Builders of powder-coating lines need a six-axis pressurised painting arm, delivered complete on its pedestal and ready to carry a powder gun. They bolt it beside a booth and let it reach in through an opening, for two shifts a day. Coating by hand is uneven and keeps people in the dust.

The dust can ignite, so the arm must suit IEC 60079-2. Control electronics stand in the buyer's cabinet, outside the hazardous area. The gun has a 32 mm shank, a 13 mm powder hose, a 4 mm air line and a 5 mm cable. A gun-cleaning station may stand behind the arm. Fitters must reach every drive without taking the arm off its stand.

The maker is a machinery shop that assembles by hand. Tooling for any one piece may cost at most €8,000.

| Need | Target or limit |
|---|---|
| Volume | 400 a year |
| Payload, gun and bracket included | 7 kg, centred up to 120 mm ahead of the tool face and 100 mm off its axis |
| Reach, first axis to wrist centre | at least 1,300 mm |
| Highest wrist centre above floor | at least 1,800 mm |
| Turn about the upright axis | at least 300° |
| Elbow travel, arm leaning forward | at least 250° |
| Speed | 150°/s main axes, 300°/s wrist |
| Repeatability | ±0.2 mm |
| Mass with stand | at most 210 kg |
| Floor plate | at most 650 × 600 mm |
| Supply | 200 V, 2.5 kW |
| Clean air at 0.35 MPa | at most 150 l/min |
| Tool face | ISO 9409-1-40-4-M6 |
| Works cost | at most €16,000 |

The designer's answer:

**What the load asks of each axis**

The worst static case is the arm stretched level. I estimate 26 kg for the lower arm, 25 kg for elbow and forearm and 7 kg for the wrist, centred 0.30, 0.75 and 1.20 m from the shoulder, with the 7 kg payload's centre at up to 1.51 m. That gives 45.5 kg m × 9.81 = 446 N m at axis 2. The same masses give about 170 N m at axis 3.

At the wrist, the payload's centre can lie √(194² + 100²) = 218 mm from axis 5. That is 15 N m on axes 4 and 5, and 7 N m on axis 6.

**Reach, height and an elbow that folds over**

Axis 2 stands 155 mm ahead of axis 1. The lower arm is 530 mm long, and the wrist centre lies 745 mm along and 180 mm above axis 3. Stretched, that is 155 + 530 + 766 = 1,451 mm. Straight up, the wrist centre is 1,731 mm above the arm's foot, short of 1,800 mm, so it needs a pedestal. A height of 300 mm also leaves room for hand holes 170 mm high.

A forearm in the plane of the lower arm would strike it long before 250° of elbow travel. I put them side by side, with centre planes at −70 and +68 mm, and get 298°. They overhang the shoulder bearing on opposite sides, by roughly 50 and 90 mm, so their weights partly balance.

**Keeping ignition out of the booth**

Motors in the wrist would shorten the drive, but their power, encoder and air lines would have to cross two more turning joints. A 108 mm long motor would also not fit across a head about 90 mm wide. Motors 4 to 6 therefore stand behind the elbow. Belts drive three nested shafts through the forearm, and mitre gears and two more belts carry two of those motions on through the cranked wrist. No motor or internal wiring lies beyond the elbow.

Clean air enters the two dead ends, behind motor 2 and under the rear cover, through four 1 mm jets. It returns past the other motors and leaves at the base. Covers close on 1.2 mm NBR gaskets squeezed to 1 mm, and a relief valve opens at 0.025 MPa.

**Drives with a way through for cables**

A motor on axis 1 would block the harness. Axes 1 and 3 use hollow cycloidal reducers, with the motor 60 mm to one side and a 20:60 spur pair. A cable tube of 30 mm bore takes the 21 mm harness up the middle and ends just below the motor's face. Above it, an 80 mm square motor leaves 20 mm from the axis to its side, enough for the harness to pass. Axis 2 needs no bore, because the cables enter from a drum on the other side, so motor 2 drives a solid reducer directly.

- Axis 1: 1 kW, 123:1, 310 N m rated and 930 N m peak. The stretched arm has about 58 kg m², so peak torque gives 16 rad/s² and reaches 180°/s in 0.2 s, rotor inertia aside.
- Axis 2: 1.5 kW, 171:1, 650 N m against 446. The brake holds 6 × 171 = 1,026 N m before losses.
- Axis 3: 750 W, 138:1, 260 N m against 170.
- Axes 4, 5 and 6: strain wave reducers of 80, 80 and 50:1 give 35, 22 and 10 N m against 15, 15 and 7, before the wrist's own weight.

Every reducer comes last in its drive, which divides the play ahead of it. On axis 1 the gears' 0.16 mm of backlash, on a 45 mm radius and through 41:1, becomes 0.13 mm at full reach.

**Stops that do not eat the turn**

An overrun of axis 1 brings about 290 J, which calls for 40 × 50 mm urethane buffers. Two of these in the stop track, at 121.5 mm radius, would take 100 / 121.5 rad = 47° and leave 293°. Instead, a steel pin meets an 18 mm wide nose on a sliding dog, and the buffers sit outside the track. The arm keeps 340°. Axes 2 and 3 have room for buffers directly on the lower arm.

On axis 2, an overrun at 180°/s would bring 200 J and squeeze the 40 × 25 mm buffers by 12 mm, under 50 kN. I therefore limit that axis to 150°/s, which leaves 200 × (150 / 180)² = 139 J. As the force grows with about the square of the squeeze, it falls to some 39 kN.

**Castings, bar and sheet within the tooling limit**

The fourteen housings and covers are sand-cast A356 aluminium. Pressure dies for pieces of this size would pass €8,000, and welded steel boxes would endanger the mass limit. Sand cores form the air ways and cable rooms. In return the shapes need draft, generous radii and machined seats.

Gears are hobbed from 16MnCr5 and case hardened. Axes 1 and 3 share the same pinion and centre gear, which saves set-ups. Shafts and tubes are turned from C45. Brackets and flat covers are cut by laser, and bent where needed. The pedestal is welded S235, with two identical bent walls. Motors, reducers, bearings, belts, pulleys, mitre gears and seals are bought.

**Cables and gun lines**

The harness is tied on both sides of axes 1 to 3 with each at mid travel, so it twists equally both ways. Axis 1 twists it 170° over 498 mm, or 341° per metre. That is hard on robot cable, so I make the harness an overhaul part. The gun's lines stay outside, with a loop of slack for each main axis and one for the wrist.

**Building and servicing it**

The turret takes reducer 1, then the base comes under it. Motor 1, the shoulder drive, lower arm, cable drum, elbow drive and elbow housing follow. The forearm and wrist are built as units. The wrist motors go on last, and a side hatch lets a hand guide their belts. The harness follows, then the covers.

Every motor lies under a removable cover. The base's bottom cover is reached through the pedestal's hand holes.

**Check against the brief**

- Volume: the processes suit 400 a year. Whether the shop's hours do isn't shown, and has to be worked out.
- Payload: met statically on all axes. Even the wrist's whole 7 kg, 70 mm from axis 5, would add only 4.8 N m to the 15, against 22. Fast moves are to be tested.
- Reach: met, 1,451 mm. Height: met, 2,031 mm.
- Turn: met, 340°. The 20° straight behind stay closed to axis 1, but the forearm can fold back over the turret to a cleaning station there. With the lower arm upright and the forearm level, the wrist centre then lies 745 − 155 = 590 mm behind axis 1.
- Elbow travel: met, 298° with the lower arm 30° forward. The controller narrows it where the forearm or wrist would fold onto turret, base or pedestal, or where wrist or gun would strike the floor.
- Speed: to be tested. The drives are laid out for 180°/s on axes 1 and 3, for 150°/s on axis 2, and for 350, 400 and 500°/s in the wrist. All six motors then run above their rated speed of about 3,000 rpm; that of axis 2 turns at 171 × 25 = 4,275 rpm.
- Repeatability: to be tested.
- Mass: met, 168 kg estimated. The lifting points are reckoned for a heavier arm of 135 kg. With 48 kg of stand and gun that would make 183 kg, still inside the limit.
- Floor plate: met, 570 × 510 mm.
- Supply: 200 V met. The 2.5 kW is to be tested, since the motors' ratings add up to 3.7 kW and only the mean can stay below it.
- Air: about 110 l/min estimated, to be tested. IEC 60079-2: to be tested. The encoders' 3.6 V battery stays live when the purge air is off, so its circuit must first be proved intrinsically safe, or be changed.
- Tool face: met, with four M6 threads on a 40 mm circle round a 25 mm recess. The gun's clamp is bored for its 32 mm shank.
- Access to the drives: met for all six motors, on the stand. Missed for reducer 1, which comes out only when the turret is lifted off the base. Before release the buyer must agree to that, with the base left bolted to the stand, or the turret and base castings must change.
- Two shifts a day: life to be tested.
- Works cost and tooling: not costed. Sand patterns, shared gears and laser-cut sheet serve both. Before release, parts and hours must be priced against €16,000, and each piece's tooling against €8,000.

Some weak spots remain. Axis 2's peak of 1,950 N m exceeds the 1,764 N m of reducer 1's bearing, so the controller caps it at 1,300 N m and leaves the rest for the arm's weight and its push on the shoulder. A full-speed overrun at the shoulder can still reach 39 kN × 0.128 m = 5.0 kN m, or 5.5 with the arm's weight, and that bearing must be inspected afterwards. At 3.1 times its rated moment it could also give way at once and drop the arm, since it is ordered to take only twice that moment, 3,528 N m, in an emergency stop. Before release, axis 2 therefore needs buffers with a longer stroke. Buffers 50 mm long would cost it some 20° of travel, and still bring 39 / 2^(2/3) = 24.6 kN, or 3.6 kN m with the arm's weight. That is just over what the bearing takes, so they must be longer still. Their lug, their anvils and the ends of the travel have to be worked out together, so that the arm stays clear of the base even when it overruns. The model doesn't have these changes yet: it still shows the shorter buffers on axis 2, and the turret and base castings that must be parted to free reducer 1. Past about 125° on axis 5 the gun can meet the wrist's neck, and winding axis 6 kinks its lines. Programs must avoid both, and the wrist's hose loop is a wearing part.

design.py (build123d, millimetres) builds the pieces and their assembly, and ends with product, the parts list, where each made piece names the folder of its shop programs. Its other words: bodies: what moves as one, the first standing still; joins: how the copies of a body hold; joints: a tree, each at 0 in the pose drawn; couples: gears, screws, belts and cables; order: each copy with the way it comes from, and how far; show: about six seconds of the product at work; stands: false if it is held, hung or bolted down; mounted: what a wall, door or bench holds; yearly: how many are made in a year; spec: the ratings, loads, sizes and flows of such a product; drives: what moves each axis; tools: tool points with their payload; harnesses: wires and cables with their ends, holds and runs, cut to length; tolerances: datums, sizes and fits that matter, by piece. Part 1 of 5:

FILE: design.py
"""Six-axis pressurised painting arm, 7 kg, on its pedestal, with a powder gun."""

import math
from collections import namedtuple
from functools import cache

from build123d import *


# ---------------------------------------------------------------- axes
SHOULDER_X, SHOULDER_Z = 155, 435  # axis 2 ahead of axis 1 and above the foot
LOWER_ARM = 530  # axis 2 to axis 3
FOREARM_Y, FOREARM_Z = 68, 180  # axis 4 beside axis 1 and above axis 3
WRIST_X = 745  # axis 3 to the wrist centre, along axis 4
FLANGE_X = 74  # wrist centre to the tool face
# Angles count from: lower arm upright, forearm level, wrist straight. L and U are positive forward and down.
POSE = {"S": 3, "L": -23.5, "U": 65, "R": -32, "B": -59, "T": 56}
# Backward, the lower arm stops just over the turret cover and the cable duct.
# Where the forearm or wrist would fold onto turret, base or pedestal, or wrist or gun would strike the floor, the controller narrows the travel of U by the angle of L; each travel is given alone
TRAVEL = {"S": (-170, 170), "L": (-65, 140), "U": (-223, 75), "R": (-200, 200), "B": (-150, 150), "T": (-400, 400)}
SPEED = {"S": 180, "L": 150, "U": 180, "R": 350, "B": 400, "T": 500}

# ---------------------------------------------------------------- common sizes
DRAFT = math.tan(math.radians(1.2))
GASKET, GASKET_GAP = 1.2, 1  # as cut, and as squeezed
PILOT_PLAY = 0.04  # off the diameter of a spigot
SLIP = 0.02  # off the diameter of a shaft, where a hub or a floating bearing slides on
PRESS = 0.06  # on the diameter of a pressed spigot
LEAD_IN, NOTCH_L = 0.5, 16
SPOT_FACE = 2  # depth of a screw's seat in a cast face
FLAT = 0.5  # depth of a driving flat
KEY, KEY_L, KEY_SUNK = 2, 10, 1.2  # DIN 6885, in the shafts and thin tubes of the wrist drives
PITCH = {3: 0.5, 4: 0.7, 5: 0.8, 6: 1, 8: 1.25, 10: 1.5, 12: 1.75, 16: 2}
CLEAR = {3: 3.4, 4: 4.5, 5: 5.5, 6: 6.6, 8: 9, 10: 11, 12: 13.5, 16: 18}
CAP_HEAD = {3: (5.5, 2.5), 4: (7, 3), 5: (8.5, 4), 6: (10, 5), 8: (13, 6), 10: (16, 8), 12: (18, 10), 16: (24, 14)}  # ISO 4762: head, key
WASHER = {3: (3.2, 7, 0.5), 4: (4.3, 9, 0.8), 10: (10.5, 20, 2)}  # ISO 7089

# ---------------------------------------------------------------- bought drives
Motor = namedtuple("Motor", "square length pilot circle screw flange shaft shaft_length socket plug key")
MOTOR = {  # motors 4 and 5 are ordered with long shafts, to reach their belts
    "S": Motor(80, 163, 70, 90, 6, 8, 14, 31, 135, "Mega-Fit 2x2", 5),
    "L": Motor(100, 182, 95, 115, 8, 10, 19, 40, 150, "Mini-Fit Sr 4", 6),
    "U": Motor(80, 148, 70, 90, 6, 8, 14, 31, 88, "Mega-Fit 2x2", 5),
    "R": Motor(60, 116, 50, 70, 5, 7, 14, 53, 100, "Micro-Fit 2x3", 5),
    "B": Motor(40, 120, 30, 46, 4, 5, 8, 39, 92, "Micro-Fit 2x3", 2),
    "T": Motor(40, 108, 30, 46, 4, 5, 8, 25, 92, "Micro-Fit 2x3", 2),
}
MOTOR_PILOT = 3  # length of the pilot
SOCKET, SOCKET_L = {"Mini-Fit Sr 4": (66, 15), "Mega-Fit 2x2": (44, 15), "Micro-Fit 2x3": (24, 8)}, 14  # width and height of a motor's row of sockets, by its power plug
SOCKET_EDGE = 6  # from the end of that row to the middle of its outer socket
Cycloid = namedtuple("Cycloid", "flange thick circle count screw pilot back front carrier carrier_circle carrier_count carrier_screw ratio nose")
CYCLOID = {
    "S": Cycloid(220, 20, 204, 12, 8, 186, 18, 50, 150, 120, 12, 10, 41, 180),
    "L": Cycloid(189, 20, 174, 16, 8, 160, 28, 46, 136, 110, 8, 12, 171, 156),
    "U": Cycloid(155, 16, 142, 12, 6, 128, 18, 42, 104, 76, 10, 8, 46, 120),
}
CARRIER_PILOT = 3  # depth of a carrier in its seat
SLEEVE_D, SLEEVE_BORE, SLEEVE_CIRCLE, SLEEVE_PILOT = 62, 37, 52, 42  # hollow input of reducers 1 and 3
Wave = namedtuple("Wave", "flange thick circle screw body back front length bore shaft output output_circle input input_circle ratio")
WAVE = {
    "R": Wave(115, 9, 102, 4, 90, 27.5, 21, 33.5, 29, 35, 76, 57, 42, 35.5, 80),
    "B": Wave(84, 7, 74, 3, 64, 14, 14, 21, 19, 24, 54, 40, 32, 25.5, 80),
}
WAVE_SCREWS, WAVE_INPUT_SCREWS, WAVE_PILOT = 12, 6, 2
FLAT_UNIT_D, FLAT_UNIT_L, FLAT_UNIT_CIRCLE, FLAT_UNIT_RATIO = 62, 24, 54, 50  # reducer 6
FLAT_OUTPUT_D, FLAT_OUTPUT_Z, FLAT_OUTPUT_CIRCLE = 42, 27, 17
BEARING = {"688": (8, 16, 5), "698": (8, 19, 6), "608": (8, 22, 7), "6700": (10, 15, 4), "6803": (17, 26, 5), "6903": (17, 30, 7), "6806": (30, 42, 7)}  # all with rubbing seals
RING_RELIEF = (16.5, 1)  # in the floor of a blind seat, for the inner ring of a 698
SEAL = {"tube": (35, 47, 7), "shoulder": (130, 160, 12), "base": (180, 210, 15), "elbow": (120, 150, 12), "roll": (100, 120, 12)}
NOSE_SEAL = {"S": "base", "U": "elbow"}  # these run on the ground nose of the reducer's case

# ---------------------------------------------------------------- end stops and home references
# Solid urethane takes about 5 J per cm3 when squeezed to half its height, and a third more where it is squat. An overrun at full speed and load
# brings 290, 140 and 65 J to axes 1, 2 and 3: the buffers give 22, 11 and 9 mm, under 38, 39 and 20 kN at most.
Buffer = namedtuple("Buffer", "diameter height stud lever")
BUFFER = {"S": Buffer(40, 50, 10, 121.5), "L": Buffer(40, 25, 10, 128), "U": Buffer(30, 20, 8, 101)}
BUFFER_STUD_L, OVERRUN = 12, 1  # degrees from the end of a travel to its buffer
STOP_PIN_D, STOP_PIN_L, STOP_PIN_BORE = 20, 70, 19.96
STOP_TRACK_D, STOP_TRACK_DEPTH = 266, 22  # in the base, for the turret's pin
DOG, DOG_PLAY, DOG_Y = 50, 0.4, 159  # a cube with a nose in that track; it slides between the two buffers of axis 1
STOP_BOX, STOP_BOX_Y, STOP_BOX_Z = (200, 100, 8), 149, 130
LID, LID_T, LID_Y, LID_SCREWS = (196, 70, 7), 12, 162, (172, 44)
LUG_Y, LUG_REACH = (2, 22), (108, 148)  # on the far side of the lower arm: middle of the two buffers that it carries, its end; from axis 2
LUG_SEATS = (-83, 168)  # of the turret's two anvils, as angles of the lower arm
POST_Y, POST_TOP, ELBOW_PIN_Y = -4, 4, (-16, 17)  # axis 3: middle of the buffers and end of their post; tip of the pin and face of its boss
HOME_D, HOME_DEPTH = 3, 3.5

# ---------------------------------------------------------------- gears, belts and shafts
MODULE, PINION_TEETH, WHEEL_TEETH, BACKLASH = 1.5, 20, 60, 0.08
GEAR_CENTRES = MODULE * (PINION_TEETH + WHEEL_TEETH) / 2
WHEEL_Z, WHEEL_FACE = 20, 12  # from the reducer's seat toward the motor
PINION_FACE, PINION_HUB, PINION_HUB_D = 14, 11, 24
GEAR_ROOM_D, GEAR_ROOM_Z, MOTOR_SEAT = 100, 36, 50
TUBE_D, TUBE_BORE, TUBE_SPIGOT, TUBE_FLANGE = 35, 30, 38, 50
Mitre = namedtuple("Mitre", "module teeth face hub mount")
SMALL_MITRE, LARGE_MITRE = Mitre(1.25, 20, 6, 18, 26), Mitre(1.5, 28, 8, 30, 35)
BELT_PITCH, BELT_W, BELT_BACK, BELT_LAND = 3, 9, 0.8, 0.38  # HTD 3M
PULLEY_L, PULLEY_RIM, GROOVE_DEPTH = 12.7, 1.2, 1.3
PULLEY_TEETH = {"R": 44, "B": 28, "T": 28, "bend": 40}
BELT_X = {"T": 35, "B": 49, "R": 63}  # rear face of each pair of pulleys
MOTOR_PLACE = {"R": (48, 90), "B": (34.5, 185), "T": (34.5, -5)}  # distance and angle from axis 4
IDLER_X = {"B": -165, "T": -126}  # from the wrist centre
SHAFT_D, COLLAR_D = 8, 11
BEARING_FIT = 0.008  # m5, under a ball bearing that locates its shaft
JOURNAL, SHAFT_END = SHAFT_D + BEARING_FIT, SHAFT_D - SLIP
ROD_SPACER, ROD_SHIM = 25, 0.25  # between the twist rod's mitre gear and its front bearing
ROLL_TUBE, BEND_TUBE, TWIST_ROD = (32, 24), (18, 12), 10
ROLL_NECK_D, ROLL_NECK_L, ROLL_HUB_L = 25, 18, 10
TENSION_ARM, TENSION_ARM_T, ROLLER_D = 32, 3, 13
TENSIONER = {"B": (-58, 3, 1), "T": (-72, 18, -1)}  # pivot from the wrist centre, its spacer, and the side of the belt

# ---------------------------------------------------------------- pedestal
PEDESTAL_H = 300
PEDESTAL_L, PEDESTAL_W, PEDESTAL_X = 480, 420, -30
PEDESTAL_TOP, PEDESTAL_WALL, PEDESTAL_FOOT, PEDESTAL_BEND = 20, 4, 12, 6
PEDESTAL_INSET, PEDESTAL_RIM = 6, 45
HAND_HOLE = (280, 170, 20)  # at front and back, to reach the base's bottom cover

# ---------------------------------------------------------------- base
BASE_PLAN = [(22, 0, 166), (-220, 82, 18), (-45, 0, 211), (-220, -82, 18)]  # circles that the outline wraps: x, y, radius
BASE_CROWN = [(0, 0, 139), (-19, 8, 126), (-2, 0, 144.7), (-19, -8, 126)]
BASE_ROWS, BASE_H = [(0, 0), (167, 3.5), (171, 4.7), (174, 8)], 192  # height and inset, up to the rounded rim
BASE_WALL, BASE_FLOOR, BASE_SILL, BASE_DECK, BASE_ROOF = 12, 15, 26, 116, 156
DECK_R, BASE_RIB, BASE_RIBS = 120, 12, (0, 45, 135, 180, 270, 315)  # the deck hangs in the shell on a collar and ribs
FOOT_SQUARE, FOOT_H, FOOT_BOLT, FOOT_DOWELS = 296, 22, 10, [(124, 153), (124, -153)]
FOOT_SLOT, FOOT_SLOT_DEPTH = (8.02, 10, 3.5), 13  # the base takes one dowel in a hole of this width and the other in this slot, so that any arm fits any stand
FRONT_LUG, REAR_LUG = [(160, 154, 12), (118, 154, 12), (70, 140, 12), (124, 98, 12), (160, 123, 12)], (44, FOOT_SQUARE + 36, 12)
POCKET_X, POCKET_Y, POCKET_Z, POCKET_W, POCKET_H = -158, -62, 87, 102, 120
ENTRY_W, ENTRY_H, PLATE_T = 92, 108, 4
ENTRY_SCREWS, ENTRY_WINDOW = (72, 88), (64, 96, 22)
GLAND_AT, GLAND_THREAD, UNION_AT, UNION_THREAD = (0, 14), 50, [(-14, -32), (14, -32)], 14
CONDUIT_D, CONDUIT_BORE, CONDUIT_BEND, CONDUIT_ANGLE, GLAND_L = 48, 40, 200, 40, 40
INSERT_BORE, NOZZLE_H = 15, 16  # seal round the supply's wires, purge nozzle
UNION_L, BRANCH_L, BRANCH_PITCH = 20, 26, 10  # each half of a union, and the Y behind it
SERVICE_X, SERVICE_Y, SERVICE_Z, SERVICE_W, SERVICE_H = -14, 173, 70, 150, 104  # battery door
SERVICE_WINDOW, SERVICE_SCREWS = (120, 76, 8), (136, 90)
RELIEF_THREAD, RELIEF_BORE = 20, 12  # relief valve in the middle of that door
BOARD_W, BOARD_H, BOARD_T, BOARD_HOLES, STANDOFF, CELL_Y = 110, 66, 1.6, (100, 56), 20, -18
BOTTOM_D, BOTTOM_OPENING, BOTTOM_CIRCLE, BOTTOM_RECESS = 266, 226, 248, 11

# ---------------------------------------------------------------- turret, its covers and the cable drum
TURRET_R, TURRET_FOOT, TURRET_TOP = 136, 194, 341
CHAMBER_R, CHAMBER_TOP, CHAMBER_MOUTH = 124, 320, 112
TROUGH_R, TROUGH_Z = 60, 226  # round the gear room of axis 1
BRACKET_ROOMS = [  # under shelf and barrel: from y, to y, corners x, z
    (4, 68, [(17, 305, 5), (92, 305, 5), (113, 339, 5), (76, 368, 30), (54, 408, 5), (17, 408, 5)]), (66, 110, [(68, 304, 5), (128, 330, 5), (68, 372, 5)])]
BRACKET_Y = (-10, 125)
BRACKET_PLAN = [(0, 0, 105), (-91, -120, 16), (-70, -116, 20)]  # about axis 2
BARREL_TAPER_Y, BARREL_END_R = 36, 94
BARREL_BORE, SHOULDER_MOTOR_Y = 158, 32
COVER_H, COVER_EDGE, COVER_TOP_R = 93, 77, 118
LEDGE_H, LEDGE_EDGE, LEDGE_TOP_R = 68, 52, 121
COVER_FRONT, COVER_SIDE, COVER_STEP, COVER_WALL, COVER_FLANGE = 40, -76, 88, 6, 7
FLUTE_CIRCLE, FLUTE_R, FLUTE_STEP, FLUTE_FIRST = 252, 8, 22, -104
COVER_NOOK, COVER_BEVEL = (0, -22), (-18, 18)  # corner of its nook round the turret's shelf; start and slope of the bevel under the lower arm
COVER_SIDE_SCREWS, COVER_FRONT_SCREWS = (-43, 2), [(COVER_FRONT, -45), (COVER_NOOK[0], 60)]
SHELF_X, SHELF_Y = 4, (-18, 80)  # behind the barrel, level with axis 2: it carries a lifting eye and the rear anvil
BARREL_FLUTES, BARREL_FLUTE_CIRCLE, BARREL_FLUTE_R, BARREL_FLUTE_L = (0, 45, 90, 135, 180), 202, 14, 42
DRUM_ROWS = [  # y, radius of the drum; then its arm: rear end, underside, top at that end, top at the drum
    (-125, 99, -10, 364, 409, 431), (-144, 98.5, 7, 367, 410, 429), (-163, 97.5, 20, 370, 412, 427), (-181, 95, 31, 373, 414, 426), (-195, 91, 41, 377, 416, 424),
    (-205, 86.5, 50, 382, 417, 423), (-210, 80, 59, 388, 416, 421)]
DRUM_Y, DRUM_WALL, DRUM_OPENING = (DRUM_ROWS[0][0], DRUM_ROWS[-1][0]), 7, 108  # back and face
DUCT_PLAN = [(0, -100, 4), (0, -130, 4), (46, -130, 3), (46, -100, 4)]  # between the foot and the arm
DUCT_WAY = [(-8, -88, 8), (-8, -119, 6), (16, -119, 8), (16, -142, 8), (35, -168, 8), (104, -178, 3), (104, -134, 3), (41, -132, 8), (41, -103, 4), (24, -99, 4), (24, -88, 4)]
DUCT_FRONT, DUCT_Z, DUCT_MOUTH = 47, 371, (2, -102, 44, 34)
DUCT_GASKET, FITTED_D, FITTED_L = (54, 44), 8, 12  # recess round the mouth; shank of the two fitted screws, ISO 7379
SEAL_SLEEVE = (122, SEAL["shoulder"][0], 14)  # hardened track of the lower arm's lip seal: bore, outside, length
# The arm is lifted by two upright slings from a spreader, folded so that its mass hangs under the line of the eyes: 115 kg on the turret's eye and 20 kg on the duct's, of 140 kg each.
# A third sling round the elbow keeps it upright.
DUCT_EYE, BRACKET_EYE, EYE_THREAD, EYE_SEAT = (38, -142, 428), (31, 42, SHOULDER_Z), (8, 13), 22
MOTOR_COVER_R, MOTOR_COVER_RIM, MOTOR_COVER_H, MOTOR_COVER_CIRCLE, MOTOR_COVER_SEAT = 93, 30, 96, 172, 25

# ---------------------------------------------------------------- lower arm and elbow dome
ARM_Y, ARM_NEAR = -70, -122  # middle plane, and the face toward drum and dome
ARM_ROWS = [(30, 55, 74, 100), (230, 56, 69, 98), (400, 63, 67, 98), (510, 68, 68, 98)]  # height, back, front, width
ARM_CORNER, ARM_WALL = 20, 10
HUB_R, HUB_FAR, HUB_FLOOR = 106, -13, -74
HEAD_R, HEAD_FAR_R, HEAD_FAR = 85, 83, 6
DOME_R, DOME_CENTRE, DOME_WALL = 84, 37, 5
DOME_ROWS = [  # height, then circles about axis 3
    (0, [(0, -12, 80), (-42, -85, 30), (-10, -240, 26), (42, -85, 30)]),
    (7, [(0, -12, 79.5), (-42, -85, 29.5), (-10, -240, 25.5), (42, -85, 29.5)]),
    (42, [(0, -15, 70), (-29, -82, 32), (0, -88, 36), (29, -82, 32)]),
    (77, [(0, -25, 58), (-22, -77, 32), (0, -72, 41), (22, -77, 32)]),
]
ARM_WINDOW = [(0, 0, 66), (-40, -82, 20), (-6, -190, 24), (40, -82, 20)]
DOME_CIRCLE, DOME_ANGLES, DOME_SEAT = 150, (178, 90, 2), 34
DOME_BLOCK, DOME_BLOCK_H = [(-20, -78, 8), (-48, -78, 8), (-44, -108, 8), (-20, -108, 8)], 62  # square shoulder on the rear of the lobe
DOME_TAIL_SCREWS, DOME_TAIL_SEAT = [(-68, -60), (68, -60), (-51, -142), (45, -142), (-12, -234)], 6

# ---------------------------------------------------------------- elbow housing, rear cover, forearm
BODY_Z, BODY_W, BODY_H, BODY_EDGE = 197, 152, 156, 9
BODY_BEVELS = ((32, 38), (30, 26))  # width and height, above and below
BODY_X = (33, 228)  # rear and front face
NOSE_ROWS = [  # side view of the raked nose, at the flank and at the forearm's side: distance from the middle, corners x, z
    (77, [(86, 100), (209, 216), (194, 242), (166, 290)]),
    (59, [(110, 100), (226, 209), (222, 238), (192, 290)])]
FACET = [(62, 148), (133, 148), (184, 196), (148, 198), (108, 190)]  # raised on the near flank: x, z
FACET_FOOT = [(40, 127), (141, 127), (212, 192), (150, 214), (98, 203)]
FACET_Y, FACET_LEAN = (-19, 18), 11  # its lower edge, which passes the lower arm, and its foot
ELBOW_PROFILE = [(0, 8), (83, 8), (82, 52, 60), (63, 98), (0, 98)]  # radius, y
ELBOW_FLOOR, ELBOW_OPENING, ELBOW_CAP_CIRCLE, ELBOW_CAP_H = 66, 98, 111, 26
REAR_ROWS = [(0, 0, 0, 0), (112, 0, 0, 0), (141, 0, 24, 0), (160, 17, 52, 8)]  # height; how far the sides, the top and the bottom have drawn in
REAR_COVER_H, REAR_SEAT, REAR_WALL = REAR_ROWS[-1][0], 24, 4.5
CHANNELS = [(70, -24, 0), (56, 49, 32), (-56, 49, 148), (-70, -24, 180), (-57, -60.5, 228), (57, -60.5, 312)]  # screw, and the way out
CHANNEL_FLOOR, CHANNEL_W, CHANNEL_SPLAY = 7.5, 26, 30  # behind the screw; width there; angle of each flank
REAR_RIB_Y = -46  # the solid rib between the two lower channels of a side
MOTOR_PLATE_T, PLATE_PLAN = 10, [(28, -60, 10), (46, -32, 10), (46, -8, 10), (25, 55, 10)]  # one side of it; it stands inside the rear cover
PLATE_SCREWS, PLATE_DOWELS = [(41, 12), (-41, 12), (39, -48), (-39, -48)], [(38, 25), (-38, 25)]
PLATE_WINDOW, PLATE_TIE, PLATE_NOZZLE = (0, -56, 40, 22), (0, -34), (28, -60)
PLATE_LEDGE, BELT_MOUTH = 14, [(62, 126, 8, (0, -5)), (110, 41, 10, (0, -18.5))]  # the wall that it stands on
ROLL_BEARING_X = 78
HATCH_X, HATCH_Z, HATCH_SIZE, HATCH_T, HATCH_WINDOW = 92, 193, (100, 80), 3, (74, 56)  # lets a hand in to the belts, on the far side
HATCH_SCREWS = [(x, z) for x in (-42, 0, 42) for z in (-34, 34)]
FOREARM_AF, FOREARM_CHAMFER, FOREARM_EDGE, FOREARM_WALL = 120, 30, 9, 7
FOREARM_PILOT, FOREARM_CIRCLE = 70, 92
FOREARM_GROOVE = (103, 109, 2)  # O-ring outside the screws: bore, outside, depth
SWELL_R, SWELL_X = 71, (412, 446, 522)
ROLL_SEAT_X = 492

# ---------------------------------------------------------------- wrist, about its centre; z is axis 5
WRIST_ROOT, WRIST_ROOT_R, WRIST_PILOT = -208, 57, 82
WRIST_CIRCLE, WRIST_SCREW_ANGLES = 99, (15, 165, 230, 310)
NECK_ROWS = [  # x, half width, keel, widest line, crest, fullness of the upper half (2 is an ellipse)
    (-203, 55, -55, 0, 60, 2), (-197, 54, -53, 6, 82, 2.1), (-186, 50, -45, 16, 93, 2.5), (-168, 44, -35, 30, 100, 2.7), (-149, 41, -28, 38, 105, 2.8),
    (-130, 40, -24, 42, 107, 2.9), (-112, 38, -21.5, 45, 108, 3), (-96, 36, -12, 50, 108, 3), (-82, 35, 10, 55, 108, 3), (-68, 34, 31, 60, 108, 3), (-52, 33, 43, 63, 108, 3)]
POD_ROWS = [  # round axis 5: height, then centre and radius of its front and of its rear
    (40, 0, 45, -44, 38), (52, 0, 47, -55, 43), (64, 0, 47.5, -61, 45.5), (74, 0, 47, -61, 45), (88, -2, 46.5, -61, 44), (104, -6, 45, -60, 43),
    (118, -15, 42.5, -59, 41), (127, -23, 36.5, -57, 35.5), (131, -28, 26, -54, 25)]
DECK_Z, BEND_SEAT_Z = (40, 66), 50
DUST_RING = (80.4, 85.6, 4)  # closes the gap between side arm and head, round the screws of reducer 5
WRIST_SPIGOT, WRIST_GLAND = 3, 1.6  # length of the pilot, and room for an O-ring at its end
GEAR_CASE_ROWS = [(-209, 25, -25, 35), (-176, 25, -25, 35), (-141, 25, -17, 35), (-110, 16, -16, 30)]  # x, half width, floor, roof
WRIST_COVER_SCREWS, WRIST_COVER_SEAT = [(x, side * y) for x, y in ((28, 28), (-66, 33.5), (-150, 32)) for side in (1, -1)], 7
HEAD_PROFILE = [(0, -36), (34.5, -36), (46, -14, 50), (43, 39), (0, 39)]
NOSE_X, TWIST_SEAT_X, HEAD_BORE = 51, 33, 50
NOSE_PROFILE = [(0, 0), (43, 0), (43, 28, 50), (34, NOSE_X), (0, NOSE_X)]
HEAD_CAP_R, HEAD_CAP_H, HEAD_CAP_CIRCLE = 34, 9, 59
TOOL_RIM, TOOL_CIRCLE, TOOL_RECESS, TOOL_PIN = 50, 40, 25, 6  # ISO 9409-1-40-4-M6

# ---------------------------------------------------------------- gun, from the tool face
POST_D, POST_L, POST_FOOT = 20, 45, 5
CLAMP_Z, CLAMP_T, GUN_DROP, GUN_SHANK = 27, 18, 56, 32
LEVER_L, LEVER_STUD = 20, 20
GUN_PROFILE = [(0, 0), (16, 0), (16, 20), (21, 20, 2), (21, 62, 200), (15, 116), (0, 116)]
GUN_BARB, GUN_PLUG, GUN_NIPPLE = (0, 8, 14, 16), (-10, 1, 9, 7), (8, 0, 7, 7)  # place on its rear face, diameter, length; short and high enough to pass the wrist
NOZZLE_PROFILE = [(0, 116), (13, 116), (12, 148, 3), (8, 150), (8, 158, 3), (3, 162), (0, 162)]
SADDLE_D, SADDLE_H, SADDLE_SLOT, SADDLE_STUD, GUN_BUNDLE = 12, 7, (6, 2.5), (5, 7), 18  # tie mounts for the gun's lines, under their white ties

# ---------------------------------------------------------------- harness brackets
TIE_W, TIE_T, TIE_FOOT, TIE_BEND = 20, 4, 14, 4
TIE_SHORT, TIE_MEDIUM, TIE_LONG, TIE_TALL = 40, 62, 90, 150


# ================================================================ sketching and machining aids
WAYS = {"+X": ((1, 0, 0), (0, 1, 0)), "-X": ((-1, 0, 0), (0, -1, 0)), "+Y": ((0, 1, 0), (-1, 0, 0)),
        "-Y": ((0, -1, 0), (1, 0, 0)), "+Z": ((0, 0, 1), (1, 0, 0)), "-Z": ((0, 0, -1), (1, 0, 0))}
UP, DOWN = (Align.CENTER, Align.CENTER, Align.MIN), (Align.CENTER, Align.CENTER, Align.MAX)
MIDDLE = [(0, 0)]
# A machined feature, sunk from a face: "pocket" (milled round), "window" (milled, size is width, height and the corners' radius if that isn't 10),
# "notch" (a slot from each spot x, y out through the side at its angle), "seat" (bored H7, with a lead-in), "drill", "blind" (drilled, with its point), "spot" (counterbored), "ream" or "tap".
# It also clears what stands up to `above` over the face.
Cut = namedtuple("Cut", "kind face spots size depth above", defaults=(0,))


def facing(way, x=0, y=0, z=0):
    """The plane through a point that looks along an axis."""
    return Plane((x, y, z), x_dir=WAYS[way][1], z_dir=WAYS[way][0])


def flipped(plane, height=0):
    """The plane at a height over another, looking the other way."""
    return Plane(plane.offset(height).origin, x_dir=plane.x_dir, z_dir=-plane.z_dir)


def radial(radius, angle, z=0):
    """The plane that looks outward from the z axis, at a radius."""
    return Plane((*polar(radius, angle), z), x_dir=(*polar(1, angle + 90), 0), z_dir=(*polar(1, angle), 0))


def polar(radius, angle, about=(0, 0)):
    return about[0] + radius * math.cos(math.radians(angle)), about[1] + radius * math.sin(math.radians(angle))


def ring(diameter, count, about=(0, 0)):
    """A bolt circle that straddles the x axis."""
    return [polar(diameter / 2, (k + 0.5) * 360 / count, about) for k in range(count)]


def corners(width, height):
    return [(a * width / 2, b * height / 2) for a, b in ((1, 1), (-1, 1), (-1, -1), (1, -1))]


def rounded(points):
    """A face within corners (x, y) or (x, y, radius)."""
    with BuildSketch() as sketch:
        with BuildLine():
            Polyline([p[:2] for p in points], close=True)
        make_face()
        for x, y, radius in (p for p in points if len(p) == 3):
            fillet(sketch.vertices().sort_by_distance((x, y, 0))[0], radius)
    return sketch.face()


def wrapped(circles, inset=0):
    """The face that a band round circles (x, y, radius), listed anticlockwise, encloses."""
    circles = [(x, y, r - inset) for x, y, r in circles]
    pairs = list(zip(circles, circles[1:] + circles[:1]))
    normals = [math.degrees(math.atan2(b[1] - a[1], b[0] - a[0]) - math.acos((a[2] - b[2]) / math.dist(a[:2], b[:2]))) for a, b in pairs]
    edges = []
    for k, (a, b) in enumerate(pairs):
        start, end = normals[k - 1], normals[k]
        edges.append(Edge.make_three_point_arc(polar(a[2], start, a), polar(a[2], start + (end - start) % 360 / 2, a), polar(a[2], end, a)))
        edges.append(Edge.make_line(polar(a[2], end, a), polar(b[2], end, b)))
    return Face(Wire(edges))


def oblong(width, height, radius, about=(0, 0)):
    """Corner circles of a rounded rectangle."""
    return [(about[0] + x, about[1] + y, radius) for x, y in corners(width - 2 * radius, height - 2 * radius)]


def octagon(width, height, bevel, radius):
    """Corner circles of a rectangle with bevelled, rounded corners."""
    a, b, c = width / 2 - radius, height / 2 - radius, bevel - radius * (2 - math.sqrt(2))
    half = [(a, b - c), (a - c, b), (c - a, b), (-a, b - c)]
    return [(x, y, radius) for x, y in half + [(-x, -y) for x, y in half]]


def lofted(plane, rows, ruled=True):
    """A solid through sections (height over the plane, face)."""
    with BuildPart() as solid:
        loft([plane.offset(height) * face for height, face in rows], ruled=ruled)
    return solid.part


def drafted(plane, circles, *heights, inset=0):
    """An upright body that is widest on the plane and leans in from it by the draft."""
    return lofted(plane, [(h, wrapped(circles, inset + abs(h) * DRAFT)) for h in heights])


def turned(profile, plane=Plane.XY):
    """A body of revolution about the plane's normal, from corners (radius, height) or (radius, height, fillet)."""
    with BuildPart() as solid:
        revolve(plane.location * (Plane.XZ * rounded(profile)), Axis(plane.origin, plane.z_dir))
    return solid.part


def tap_drill(size, depth):
    """Diameter and depth of the core hole under a thread."""
    return round(size - PITCH[size], 1), depth + 2 * PITCH[size]


def machine(cuts):
    """Sinks the listed features into the part that is being built."""
    for cut in cuts:
        if cut.kind == "notch":
            for x, y, angle in cut.spots:
                slot = wrapped([(x, y, cut.size / 2), (*polar(NOTCH_L, angle, (x, y)), cut.size / 2)])
                add(Solid.extrude(cut.face * slot, cut.face.z_dir * cut.above), mode=Mode.SUBTRACT)
            continue
        with Locations(cut.face.offset(cut.above)), Locations(*cut.spots):
            if cut.kind == "window":
                add(Solid.extrude(wrapped(oblong(*(*cut.size, 10)[:3])), (0, 0, -cut.depth - cut.above)), mode=Mode.SUBTRACT)
                continue
            r, floor = cut.size / 2, -cut.depth - cut.above
            mouth = [(r + LEAD_IN, 0), (r, -LEAD_IN)] if cut.kind == "seat" else [(r, 0)]
            core, deep = tap_drill(cut.size, -floor) if cut.kind == "tap" else (0, 0)
            end = {"tap": [(core / 2, floor), (core / 2, -deep), (0, -deep)], "blind": [(0, floor - 0.6 * r)],
                   "ream": [(r - 0.1, floor), (r - 0.1, floor - 1), (0, floor - 1 - 0.36 * r)]}.get(cut.kind, [(0, floor)])
            add(turned([(0, 0), *mouth, (r, floor), *end]), mode=Mode.SUBTRACT)


def screw_holes(face, spots, size, through, sunk=0, above=0):
    """Clearance holes, with seats for the heads sunk under the face if asked for."""
    seats = [Cut("drill", face, spots, CAP_HEAD[size][0] + 1.5, sunk, above)] if sunk or above else []
    return [*(c._replace(kind="pocket") for c in seats), Cut("drill", face.offset(-sunk), spots, CLEAR[size], through - sunk)]


def grease_ways(face, spots, wall, above=0):
    """Through the wall of a gear room, tapped for screw plugs"""
    return [Cut("tap", face, spots, 6, 10, above), Cut("drill", face, spots, tap_drill(6, 0)[0], wall + 1)]


def home_holes(*faces):
    """One on each side of a joint: a gauge with two pins enters both when the joint stands at zero"""
    return [Cut("blind", face, MIDDLE, HOME_D, HOME_DEPTH, 1) for face in faces]


def saddle_holes(*faces):
    """Blind threads for the user's hose saddles."""
    return [Cut("tap", face, MIDDLE, 5, 8, 2) for face in faces]


def keyway(bore, width, length):
    """Cuts it through the hub that is being built, opposite the set screw."""
    Box(bore / 2 + width / 2, width, 2 * length, align=(Align.MAX, Align.CENTER, Align.CENTER), mode=Mode.SUBTRACT)


def plate(outline, thickness, *holes):
    """A flat piece with round holes, given as (spots, diameter)."""
    with BuildPart() as sheet:
        with BuildSketch():
            add(outline)
            for spots, diameter in holes:
                with Locations(*spots):
                    Circle(diameter / 2, mode=Mode.SUBTRACT)
        extrude(amount=thickness)
    return sheet.part


def casting(skin, room, cuts):
    """A cored casting, machined."""
    with BuildPart() as piece:
        add(skin)
        add(room, mode=Mode.SUBTRACT)
        machine(cuts)
    return piece.part


def make_gasket(cover):
    """NBR sheet, cut to the flange of the cover that squeezes it."""
    with BuildPart() as gasket:
        extrude(cover.faces().filter_by(Plane.XY).group_by(Axis.Z)[0].sort_by(SortBy.AREA)[-1], GASKET, dir=(0, 0, 1))
    return gasket.part


# ================================================================ frames of the links
BASE = Pos(0, 0, PEDESTAL_H)
TURRET = BASE * Rot(Z=POSE["S"])
LOWER = TURRET * Pos(SHOULDER_X, 0, SHOULDER_Z) * Rot(Y=POSE["L"])
UPPER = LOWER * Pos(0, 0, LOWER_ARM) * Rot(Y=POSE["U"])
FOREARM = UPPER * Pos(0, FOREARM_Y, FOREARM_Z)
WRIST = FOREARM * Pos(WRIST_X, 0, 0) * Rot(X=POSE["R"])
HEAD = WRIST * Rot(Z=POSE["B"])
FLANGE = HEAD * Rot(X=POSE["T"])

# Seats of the cycloidal reducers, looking toward the motor: in the link that holds the case, and in that on the carrier.
CASE_SEAT = {"S": Plane((0, 0, TURRET_FOOT), x_dir=(-1, 0, 0), z_dir=(0, 0, 1)),
             "L": facing("+Y", SHOULDER_X, BRACKET_Y[0], SHOULDER_Z),
             "U": Plane((0, HEAD_FAR, LOWER_ARM), x_dir=(0, 0, -1), z_dir=(0, -1, 0))}
CARRIER_SEAT = {"S": CASE_SEAT["S"],
                "L": facing("+Y", 0, BRACKET_Y[0], 0),
                "U": Plane((0, HEAD_FAR, 0), x_dir=(0, 0, -1), z_dir=(0, -1, 0))}

# Seats of the hose saddles; the gun's lines pass along each seat's x.
SADDLE_SEATS = {"turret": Plane(radial(TURRET_R, -84, 308).location * Rot(Z=90)),
                "lower arm": Plane(Pos(0, -110, LOWER_ARM) * Rot(Y=-80) * Pos(0, 0, HEAD_R - 0.7) * Rot(Z=-40)),
                "upper arm": Plane(Pos(ROLL_SEAT_X - 8, 0, 0) * Rot(X=20) * Pos(0, 0, SWELL_R) * Rot(Z=10))}


def stop_gap(axis):
    """Half the angle that a stop pin never enters."""
    return math.radians(180 - (TRAVEL[axis][1] - TRAVEL[axis][0]) / 2 - OVERRUN)


def nose_seal_face(axis):
    """Just past the heads of the case's screws."""
    return CARRIER_SEAT[axis].offset(-CYCLOID[axis].thick - CYCLOID[axis].screw - 2)


def case_cuts(axis):
    """Pilot and bolt ring for the case of a cycloidal reducer. The pilot is too wide for the boring head, and is milled with twice the play."""
    unit, face = CYCLOID[axis], flipped(CASE_SEAT[axis])
    return [Cut("seat", face, MIDDLE, unit.pilot + PILOT_PLAY, unit.back + 0.5), Cut("tap", face, ring(unit.circle, unit.count), unit.screw, 2 * unit.screw + 1)]


def carrier_cuts(axis, mouth):
    """Room for the reducer from the link's face at `mouth`, with the seat of its lip seal, and the carrier's pilot."""
    unit, seat = CYCLOID[axis], CARRIER_SEAT[axis]
    floor = seat.offset(CARRIER_PILOT - unit.front)
    step = nose_seal_face(axis) if axis in NOSE_SEAL else floor
    rest = (step.origin - floor.origin).length
    seal = [Cut("pocket", step, MIDDLE, unit.nose + 12, rest), Cut("seat", step, MIDDLE, *SEAL[NOSE_SEAL[axis]][1:])] if rest else []
    return [Cut("pocket", seat.offset(-mouth), MIDDLE, unit.flange + 3, unit.front - CARRIER_PILOT - mouth - rest), *seal, Cut("seat", floor, MIDDLE, unit.carrier, CARRIER_PILOT)]


def gear_case_cuts(axis):
    """Room for the spur pair of a hollow drive, with the seats of the tube's seal and of the motor."""
    motor, gear_side, motor_side, at = MOTOR[axis], flipped(CASE_SEAT[axis]), CASE_SEAT[axis].offset(MOTOR_SEAT), (GEAR_CENTRES, 0)
    back = CYCLOID[axis].back + 0.5
    return [Cut("pocket", gear_side.offset(-back), MIDDLE, GEAR_ROOM_D, GEAR_ROOM_Z - back),
            Cut("pocket", gear_side.offset(-GEAR_ROOM_Z), MIDDLE, TUBE_D + 3, MOTOR_SEAT - GEAR_ROOM_Z + 4),
            Cut("seat", gear_side.offset(-GEAR_ROOM_Z), MIDDLE, *SEAL["tube"][1:]),
            Cut("window", motor_side, [at], (motor.square + 4, motor.square + 4), 0, 4),
            Cut("seat", motor_side, [at], motor.pilot, MOTOR_PILOT + 1),
            Cut("pocket", motor_side.offset(-MOTOR_PILOT - 1), [at], 36, 28),
            Cut("tap", motor_side, ring(motor.circle, 4, at), motor.screw, 10)]


# ================================================================ pedestal
FOOT_HOLES = corners(FOOT_SQUARE, FOOT_SQUARE)
WALL_L, WALL_W = PEDESTAL_L - 2 * PEDESTAL_INSET, PEDESTAL_W - 2 * PEDESTAL_INSET
WALL_H = PEDESTAL_H - PEDESTAL_TOP - PEDESTAL_FOOT


def make_pedestal_top():
    return plate(wrapped(oblong(PEDESTAL_L, PEDESTAL_W, 6, (PEDESTAL_X, 0))), PEDESTAL_TOP, (MIDDLE, BOTTOM_D + 10), (FOOT_HOLES, FOOT_BOLT), (FOOT_DOWELS, 8))


def make_pedestal_wall():
    """Two sides of the column; two of these close it."""
    x, y, t = WALL_L / 2, WALL_W / 2, PEDESTAL_WALL
    section = rounded([(-x + t, -y), (x, -y, PEDESTAL_BEND + t), (x, y - t), (x - t, y - t), (x - t, -y + t, PEDESTAL_BEND), (-x + t, -y + t)])
    with BuildPart() as wall:
        extrude(section, WALL_H, dir=(0, 0, 1))
        with BuildSketch(facing("+X", x, 0, WALL_H / 2)):
            RectangleRounded(*HAND_HOLE)
        extrude(amount=-t, mode=Mode.SUBTRACT)
    return wall.part


def make_pedestal_foot():
    with BuildPart() as foot:
        with BuildSketch():
            RectangleRounded(PEDESTAL_L + 2 * PEDESTAL_RIM, PEDESTAL_W + 2 * PEDESTAL_RIM, 20)
            RectangleRounded(WALL_L - 50, WALL_W - 50, 20, mode=Mode.SUBTRACT)
            with Locations(*corners(PEDESTAL_L + 30, PEDESTAL_W + 30)):
                Circle(CLEAR[16] / 2, mode=Mode.SUBTRACT)
        extrude(amount=PEDESTAL_FOOT)
    return foot.part


# ================================================================ base
ENTRY_FACE = facing("-Y", POCKET_X, POCKET_Y, POCKET_Z)
SERVICE_FACE = facing("+Y", SERVICE_X, SERVICE_Y, SERVICE_Z)
BOTTOM_FACE = facing("-Z", z=BOTTOM_RECESS)
DECK_FACE = facing("-Z", z=BASE_DECK + 3)
BASE_TIE, BASE_EARTH, CONNECTOR_SCREWS = (80, 24), (-66, -56), [(-75, 22), (-75, -22)]  # under the deck
LID_HOLES = [(x, LID_Y + y) for x, y in corners(*LID_SCREWS)]
BASE_MARKS = saddle_holes(*(Plane((-47, y, z), z_dir=(*polar(1, -106), 0)) for y, z in ((-148, 160), (-151, 14))))
HOME_GROOVE = (6, 2)  # in the base's top and the turret's foot, at the rear: a key enters both when axis 1 stands at zero


@cache
def base_skin():
    with BuildPart() as skin:
        add(lofted(Plane.XY, [*((z, wrapped(BASE_PLAN, inset)) for z, inset in BASE_ROWS), (BASE_H, wrapped(BASE_CROWN))]))
        for plan in (FRONT_LUG, [(x, -y, r) for x, y, r in FRONT_LUG[::-1]], oblong(*REAR_LUG, (-FOOT_SQUARE / 2, 0))):
            lug = drafted(Plane.XY, plan, 0, FOOT_H)
            add(lug.fillet(4, lug.edges().group_by(Axis.Z)[-1]))
        pad = facing("+Y", SERVICE_FACE.origin.X, SERVICE_Y)
        top, half = SERVICE_Z + SERVICE_H / 2 + 2, SERVICE_W / 2 + 2
        extrude(pad * rounded([(-half - 3, 0), (half + 3, 0), (half, top, 10), (-half, top, 10)]), 53, dir=(0, -1, 0))
        add(drafted(facing("+Z", 0, STOP_BOX_Y, STOP_BOX_Z), oblong(*STOP_BOX), 0, BASE_H - STOP_BOX_Z))
    return skin.part


@cache
def base_room():
    with BuildPart() as room:
        add(drafted(facing("+Z", z=BASE_FLOOR), BASE_PLAN, 0, BASE_ROOF - BASE_FLOOR, inset=BASE_WALL - 1))
        fillet(room.edges().group_by(Axis.Z)[0] + room.edges().group_by(Axis.Z)[-1], 4)
        add(turned([(0, BASE_DECK), (DECK_R, BASE_DECK, 8), (DECK_R + 1, BASE_H), (0, BASE_H)]), mode=Mode.SUBTRACT)
        add(turned([(0, 0), (BOTTOM_D / 2 + 20, 0), (BOTTOM_D / 2 + 5, BASE_SILL, 8), (0, BASE_SILL)]), mode=Mode.SUBTRACT)
        for angle in BASE_RIBS:
            extrude(radial(0, angle, BASE_ROOF) * wrapped(oblong(BASE_RIB, 2 * (BASE_ROOF - BASE_DECK - 2), 4)), 270, mode=Mode.SUBTRACT)
        add(drafted(facing("+Z", 0, STOP_BOX_Y, STOP_BOX_Z), oblong(*STOP_BOX), 0, BASE_H - STOP_BOX_Z), mode=Mode.SUBTRACT)
        extrude(ENTRY_FACE.offset(-16) * wrapped(oblong(POCKET_W + 26, POCKET_H + 40, 10)), 120, dir=(0, -1, 0), mode=Mode.SUBTRACT)
        extrude(ENTRY_FACE.offset(3) * wrapped(oblong(POCKET_W, POCKET_H, 10)), 90, dir=(0, -1, 0))
        extrude(ENTRY_FACE.offset(4) * wrapped(oblong(*ENTRY_WINDOW)), 30, dir=(0, 1, 0))
        extrude(SERVICE_FACE.offset(8) * wrapped(oblong(*SERVICE_WINDOW)), 80, dir=(0, -1, 0))
        with Locations((0, 0, -4)):
            Cylinder(BOTTOM_OPENING / 2, BASE_SILL + 5, align=UP)
    return room.part


def base_cuts():
    unit, top = CYCLOID["S"], facing("+Z", z=BASE_H)
    carrier = CARRIER_SEAT["S"].offset(-unit.front)
    return [*carrier_cuts("S", TURRET_FOOT - BASE_H), Cut("pocket", top, MIDDLE, STOP_TRACK_D, STOP_TRACK_DEPTH),
            Cut("window", top, [(0, DOG_Y)], (DOG + 2 * BUFFER["S"].height, DOG), DOG), Cut("window", top, [(0, DOG_Y - DOG / 2 - 2)], (90, 26), STOP_TRACK_DEPTH),
            Cut("tap", top, LID_HOLES, 10, 20), Cut("notch", top.offset(-HOME_GROOVE[1]), [(-TURRET_R - 2, 0, 180)], HOME_GROOVE[0], 0, HOME_GROOVE[1]),
            Cut("seat", carrier, MIDDLE, TUBE_SPIGOT, 29),
            Cut("spot", facing("+Z", z=FOOT_H), FOOT_HOLES, WASHER[FOOT_BOLT][1] + 2, SPOT_FACE), Cut("ream", facing("-Z"), FOOT_DOWELS[:1], FOOT_SLOT[0], FOOT_SLOT_DEPTH),
            Cut("window", facing("-Z"), FOOT_DOWELS[1:], FOOT_SLOT, FOOT_SLOT_DEPTH),
            Cut("pocket", facing("-Z"), MIDDLE, BOTTOM_D + 2, BOTTOM_RECESS), Cut("pocket", DECK_FACE, MIDDLE, 208, 0, 4),
            Cut("drill", facing("-Z"), FOOT_HOLES, CLEAR[FOOT_BOLT], FOOT_H),
            Cut("tap", BOTTOM_FACE, ring(BOTTOM_CIRCLE, 8), 5, 9),
            Cut("drill", carrier, ring(unit.carrier_circle, unit.carrier_count), CLEAR[unit.carrier_screw], 29),
            Cut("tap", DECK_FACE, [BASE_TIE, BASE_EARTH, *CONNECTOR_SCREWS], 6, 11),
            Cut("window", ENTRY_FACE, MIDDLE, (ENTRY_W + 4, ENTRY_H + 4), 0, 4), Cut("tap", ENTRY_FACE, corners(*ENTRY_SCREWS), 6, 10),
            Cut("tap", SERVICE_FACE, corners(*SERVICE_SCREWS), 5, 10)]


def make_base():
    return casting(base_skin(), base_room(), base_cuts() + BASE_MARKS)


DOG_SIDE, DOG_NOSE_H = DOG - DOG_PLAY, STOP_TRACK_DEPTH - 1
DOG_ENDS = [facing(way, side * DOG / 2, 0, DOG / 2) for way, side in (("+X", 1), ("-X", -1))]


def buffer_holes(axis, seats):
    return [Cut("tap", seat, MIDDLE, BUFFER[axis].stud, BUFFER_STUD_L + 2) for seat in seats]


def stop_dog_outline():
    """The nose is as wide as the turret's pin leaves it at the two ends of its travel."""
    x, y, tip = DOG / 2, DOG_SIDE / 2, CYCLOID["S"].flange / 2 + 2 - DOG_Y
    nose = round(BUFFER["S"].lever * math.sin(stop_gap("S")) - STOP_PIN_D / 2, 1)
    return rounded([(x, y, 2), (-x, y, 2), (-x, -y, 2), (-nose, -y, 9.5), (-nose, tip, 2), (nose, tip, 2), (nose, -y, 9.5), (x, -y, 2)])


def make_stop_dog():
    with BuildPart() as dog:
        extrude(wrapped(oblong(DOG, DOG_SIDE, 2)), DOG_SIDE, dir=(0, 0, 1))
        extrude(Pos(0, 0, DOG_SIDE) * stop_dog_outline(), DOG_NOSE_H, dir=(0, 0, -1))
        machine(buffer_holes("S", DOG_ENDS))
    return dog.part


def make_stop_lid():
    return plate(wrapped(oblong(*LID, (0, LID_Y))) - Face(Wire.make_circle(TURRET_R + 2)), LID_T, (LID_HOLES, CLEAR[10]))


def make_bottom_cover():
    return plate(Face(Wire.make_circle(BOTTOM_D / 2)), PLATE_T, (ring(BOTTOM_CIRCLE, 8), CLEAR[5]))


def make_bottom_gasket():
    return plate(Face(Wire.make_circle(BOTTOM_D / 2)), GASKET, (ring(BOTTOM_CIRCLE, 8), CLEAR[5]), (MIDDLE, BOTTOM_OPENING))


def make_entry_plate():
    return plate(wrapped(oblong(ENTRY_W, ENTRY_H, 9)), PLATE_T, (corners(*ENTRY_SCREWS), CLEAR[6]), ([GLAND_AT], GLAND_THREAD + 0.5), (UNION_AT, UNION_THREAD + 0.5))


def make_entry_gasket():
    return plate(wrapped(oblong(ENTRY_W, ENTRY_H, 9)) - wrapped(oblong(*ENTRY_WINDOW)), GASKET, (corners(*ENTRY_SCREWS), CLEAR[6]))


def make_battery_door():
    return plate(wrapped(oblong(SERVICE_W, SERVICE_H, 8)), PLATE_T, (corners(*SERVICE_SCREWS), CLEAR[5]), (corners(*BOARD_HOLES), 3), (MIDDLE, RELIEF_THREAD + 0.5))


def make_door_gasket():
    return plate(wrapped(oblong(SERVICE_W, SERVICE_H, 8)) - wrapped(oblong(*SERVICE_WINDOW)), GASKET, (corners(*SERVICE_SCREWS), CLEAR[5]))


def make_battery_board():
    return plate(wrapped(oblong(BOARD_W, BOARD_H, 3)), BOARD_T, (corners(*BOARD_HOLES), 3.2), ([(side * 23.24, CELL_Y - side * 6) for side in (-1, 1)], 2.64))


# ================================================================ turret
TURRET_FACE = facing("+Z", z=TURRET_TOP)
BARREL_FACE = facing("+Y", SHOULDER_X, BRACKET_Y[1], SHOULDER_Z)
SHOULDER_MOTOR_FACE = facing("+Y", SHOULDER_X, SHOULDER_MOTOR_Y, SHOULDER_Z)
FLUTE_ANGLES = [FLUTE_FIRST - k * FLUTE_STEP for k in range(8)]  # the first two are in the cable duct
COVER_FLUTES = ([(*polar(FLUTE_CIRCLE / 2, a), a) for a in FLUTE_ANGLES[2:]] + [(x, COVER_SIDE + 7, -90) for x in COVER_SIDE_SCREWS]
                + [(x - 7, y, 0) for x, y in COVER_FRONT_SCREWS])
COVER_SCREWS = [f[:2] for f in COVER_FLUTES]
DUCT_SCREWS = [polar(FLUTE_CIRCLE / 2, a) for a in FLUTE_ANGLES[:2]] + [(39, -85)]  # the last two are fitted in reamed holes, and centre the drum on axis 2
TURRET_TIE = (-12, -48)
SHOULDER_PLUGS, SHOULDER_NOZZLE = [(61, 0), (0, 61)], (-61, 0)  # round motor 2: grease in and out, purge air
TURRET_THROUGH = [polar(CYCLOID["S"].circle / 2, angle) for angle in (45, 75)]  # core holes that are drilled right through
PLUG_ANGLE, GREASE_Z, TEST_PORT_Z = -143, 221, 312
GREASE_FACES = [radial(TURRET_R - 0.5, PLUG_ANGLE + turn, GREASE_Z) for turn in (0, 180)]  # into the gear room of axis 1, and out of it
GREASE_CHANNELS = [(*polar(GEAR_ROOM_D / 2 + k * NOTCH_L, turn - PLUG_ANGLE), turn - PLUG_ANGLE + 180) for turn in (0, 180) for k in (1, 2)]  # from that room to their bores
TEST_PORT = radial(TURRET_R - 0.5, PLUG_ANGLE, TEST_PORT_Z)
TURRET_PIN_DEPTH = STOP_PIN_L - STOP_TRACK_DEPTH


def shoulder_plane(y=0):
    """Square to axis 2, looking toward the drum."""
    return facing("-Y", SHOULDER_X, y, SHOULDER_Z)


def barrel_flutes(face):
    """They run out along the barrel, and on through the rim of its cover."""
    profile = [(0, -BARREL_FLUTE_L), (6, -BARREL_FLUTE_L), (BARREL_FLUTE_R - 1, 14 - BARREL_FLUTE_L), (BARREL_FLUTE_R + 1, MOTOR_COVER_RIM + 1), (0, MOTOR_COVER_RIM + 1)]
    return [turned(profile, face.shift_origin(face.from_local_coords(polar(BARREL_FLUTE_CIRCLE / 2, angle)))) for angle in BARREL_FLUTES]

@cache
def turret_skin():
    with BuildPart() as skin:
        add(turned([(0, TURRET_FOOT), (TURRET_R, TURRET_FOOT), (TURRET_R, TURRET_TOP), (0, TURRET_TOP)]))
        plans = {BRACKET_Y[1]: [(0, 0, BARREL_END_R + BRACKET_Y[1] * DRAFT), *BRACKET_PLAN[1:]], **dict.fromkeys((BARREL_TAPER_Y, 0, BRACKET_Y[0]), BRACKET_PLAN)}
        add(lofted(shoulder_plane(), [(-y, wrapped(plan, abs(y) * DRAFT)) for y, plan in plans.items()]))
        add(barrel_flutes(BARREL_FACE), mode=Mode.SUBTRACT)
        add(drafted(facing("-Y", SHELF_X, 0, SHOULDER_Z + 3), oblong(60, 110, 3, (30, -55)), -SHELF_Y[1], 0, -SHELF_Y[0]))
        for angle, side, heel in zip(LUG_SEATS, (1, -1), ((95, 30), (122, 60))):  # anvils for the buffers of axis 2
            anvil = [(LUG_REACH[1] - 5, 5), (LUG_REACH[1] - 5, heel[1]), heel, (90, 5)][::side]
            add(drafted(Plane(shoulder_plane().location * Rot(Z=90 - angle)), [(r, side * back, 5) for r, back in anvil], -LUG_Y[1] - 1, 0, -SHELF_Y[0] - 0.5))
        add(turned([(0, 0), (HUB_R + 3, 0), (HUB_R + 6, TURRET_R), (0, TURRET_R)], shoulder_plane(BRACKET_Y[0])), mode=Mode.SUBTRACT)
    return skin.part


@cache
def turret_room():
    floor = TURRET_FOOT + MOTOR_SEAT + 3
    with BuildPart() as room:
        with BuildSketch(facing("+Z", z=TROUGH_Z)) as trough:
            Circle(CHAMBER_R - 6)
            Circle(TROUGH_R, mode=Mode.SUBTRACT)
            Rectangle(2 * TURRET_R, 36, rotation=PLUG_ANGLE, mode=Mode.SUBTRACT)  # over the grease ways
            with Locations((26, 52)):  # under motor 1, the tie bracket and the stop pin
                Rectangle(2 * TURRET_R, 2 * TURRET_R, align=Align.MAX, mode=Mode.SUBTRACT)
            fillet(trough.vertices(), 6)
        extrude(amount=floor + 1 - TROUGH_Z)
        add(turned([(0, floor), (CHAMBER_R, floor, 5), (CHAMBER_R, CHAMBER_TOP - 14, 5), (CHAMBER_MOUTH + 3, CHAMBER_TOP, 3), (0, CHAMBER_TOP)]))
        for start, end, outline in BRACKET_ROOMS:
            extrude(facing("-Y", y=start) * rounded(outline), end - start, dir=(0, 1, 0))
        with BuildSketch(facing("+Z", z=CHAMBER_TOP - 10)) as mouth:
            Circle(CHAMBER_MOUTH)
            with Locations((COVER_FRONT - 14, COVER_SIDE + 14)):
                Rectangle(2 * TURRET_R, 2 * TURRET_R, align=(Align.MAX, Align.MIN), mode=Mode.INTERSECT)
            with Locations((COVER_NOOK[0] - 13, COVER_NOOK[1] - 11)):
                Rectangle(2 * TURRET_R, 2 * TURRET_R, align=(Align.MIN, Align.MIN), mode=Mode.SUBTRACT)
            fillet(mouth.vertices(), 10)
            with Locations(DUCT_MOUTH[:2]):
                RectangleRounded(*DUCT_MOUTH[2:], 12)
        extrude(amount=TURRET_TOP - CHAMBER_TOP + 18)
        extrude(facing("+Z", z=CHAMBER_TOP - 10) * wrapped(oblong(*DUCT_MOUTH[2:], 12, DUCT_MOUTH[:2])), 20, dir=(0, 0, -1))
        depth = BRACKET_Y[1] - SHOULDER_MOTOR_Y
        add(turned([(0, 3), (BARREL_BORE / 2 - 2, 3, 5), (BARREL_BORE / 2, depth + 4), (0, depth + 4)], SHOULDER_MOTOR_FACE))
        extrude(shoulder_plane(42) * wrapped([(-14, -50, 40), (-86, -112, 16), (-70, -107, 16)]), 44, dir=(0, 1, 0))  # way to motor 2
    return room.part


def turret_cuts():
    motor, floor = MOTOR["L"], facing("+Z", z=TURRET_FOOT + MOTOR_SEAT)
    return [*case_cuts("S"), *gear_case_cuts("S"), *case_cuts("L"),
            Cut("drill", flipped(CASE_SEAT["S"]), TURRET_THROUGH, tap_drill(8, 0)[0], MOTOR_SEAT + 4),
            Cut("notch", facing("-Z", z=GREASE_Z + 4), GREASE_CHANNELS, 18, 0, GREASE_Z + 4 - TURRET_FOOT - CYCLOID["S"].back),
            Cut("seat", flipped(CASE_SEAT["S"]), [(0, -BUFFER["S"].lever)], STOP_PIN_BORE, TURRET_PIN_DEPTH),
            Cut("notch", facing("-Z", z=TURRET_FOOT + HOME_GROOVE[1]), [(10 - TURRET_R, 0, 180)], HOME_GROOVE[0], 0, HOME_GROOVE[1]),
            Cut("tap", TURRET_FACE, COVER_SCREWS[:-1], 6, 14), Cut("tap", TURRET_FACE, DUCT_SCREWS, 6, 16.5), Cut("ream", TURRET_FACE, DUCT_SCREWS[1:], FITTED_D, FITTED_L - COVER_FLANGE + 1),
            Cut("window", floor, [TURRET_TIE], (40, 24), 0, 4), Cut("tap", floor, [TURRET_TIE], 6, 10),
            Cut("pocket", SHOULDER_MOTOR_FACE, MIDDLE, 140, 0, 4), Cut("seat", SHOULDER_MOTOR_FACE, MIDDLE, motor.pilot, MOTOR_PILOT + 1),
            Cut("pocket", SHOULDER_MOTOR_FACE.offset(-MOTOR_PILOT - 1), MIDDLE, 44, 11),
            Cut("tap", flipped(CASE_SEAT["L"], CYCLOID["L"].back + 0.5), ring(motor.circle, 4), motor.screw, 20),
            *grease_ways(SHOULDER_MOTOR_FACE, SHOULDER_PLUGS, SHOULDER_MOTOR_Y - BRACKET_Y[0] - CYCLOID["L"].back), Cut("tap", SHOULDER_MOTOR_FACE, [SHOULDER_NOZZLE], 6, 8),
            Cut("tap", BARREL_FACE, ring(MOTOR_COVER_CIRCLE, 8), 5, 12)]


def turret_shelf_cuts():
    return [Cut("pocket", facing("+Z", *BRACKET_EYE), MIDDLE, EYE_SEAT + 2, 0, 4)]


def turret_jig_cuts():
    return [*(cut for face in GREASE_FACES for cut in grease_ways(face, MIDDLE, 45, 1)), *grease_ways(TEST_PORT, MIDDLE, TURRET_R - CHAMBER_MOUTH, 1),
            Cut("tap", facing("+Z", *BRACKET_EYE), MIDDLE, EYE_THREAD[0], EYE_THREAD[1] + 3), Cut("tap", TURRET_FACE, COVER_SCREWS[-1:], 6, 14),
            *home_holes(facing("+X", SHOULDER_X + BRACKET_PLAN[0][2], 0, SHOULDER_Z)), *saddle_holes(SADDLE_SEATS["turret"])]


def make_turret():
    return casting(turret_skin(), turret_room(), turret_cuts() + turret_shelf_cuts() + turret_jig_cuts())


def flute(x, y, angle, radius, floor, top, splay=3):
    """An upright groove over a screw, open toward `angle` and widening upward."""
    circles = [(x, y, radius), (*polar(18, angle, (x, y)), radius + splay)]
    return lofted(Plane.XY, [(floor, wrapped(circles)), (top, wrapped(circles, (floor - top) * DRAFT))])


def turret_crown(edge, top, top_radius, wall=0, foot=0):
    """The turret's round, carried on upward to a bevelled edge."""
    r = TURRET_R - wall
    return turned([(0, foot), (r, foot), (r - edge * DRAFT, edge - wall / 2, 5), (top_radius - wall / 2, top - wall, 5), (0, top - wall)])


def turret_cover_body(wall, foot):
    def block(far):
        return drafted(facing("+Z", z=foot), oblong(200, far - COVER_SIDE, 10, (COVER_FRONT - 100, (far + COVER_SIDE) / 2)), 0, 110, inset=wall)
    with BuildPart() as body:
        add(turret_crown(COVER_EDGE, COVER_H, COVER_TOP_R, wall, foot))
        step = [(COVER_STEP - wall, LEDGE_H - wall, 4), (150, LEDGE_H - wall - 12), (150, 110), (COVER_STEP - wall - 3, 110)]
        extrude(Plane.YZ * rounded(step), TURRET_R + 1, both=True, mode=Mode.SUBTRACT)
        add(block(160), mode=Mode.INTERSECT)
        add(drafted(facing("+Z", *COVER_NOOK, 110), oblong(200, 200, 6, (100, 100)), foot - 111, 0, inset=-wall - 110 * DRAFT), mode=Mode.SUBTRACT)
        with Locations(Pos(COVER_BEVEL[0], 0, COVER_H) * Rot(Y=COVER_BEVEL[1]) * Pos(0, 0, -wall)):  # clear of the lower arm when its buffer is squeezed right down
            Box(120, 2 * TURRET_R, 40, align=UP, mode=Mode.SUBTRACT)
        for x, y, angle in COVER_FLUTES:
            add(flute(x, y, angle, FLUTE_R - 1 + wall * 0.8, foot - 1 if wall else COVER_FLANGE + SPOT_FACE, 110), mode=Mode.SUBTRACT)
    return body.part


def turret_cover_cuts():
    return [*screw_holes(facing("-Z"), [(x, -y) for x, y in COVER_SCREWS], 6, COVER_FLANGE + SPOT_FACE), Cut("spot", facing("+Z", z=COVER_FLANGE), COVER_SCREWS, 12, 0, SPOT_FACE)]


@cache
def make_turret_cover():
    return casting(turret_cover_body(0, 0), turret_cover_body(COVER_WALL, -4), turret_cover_cuts())
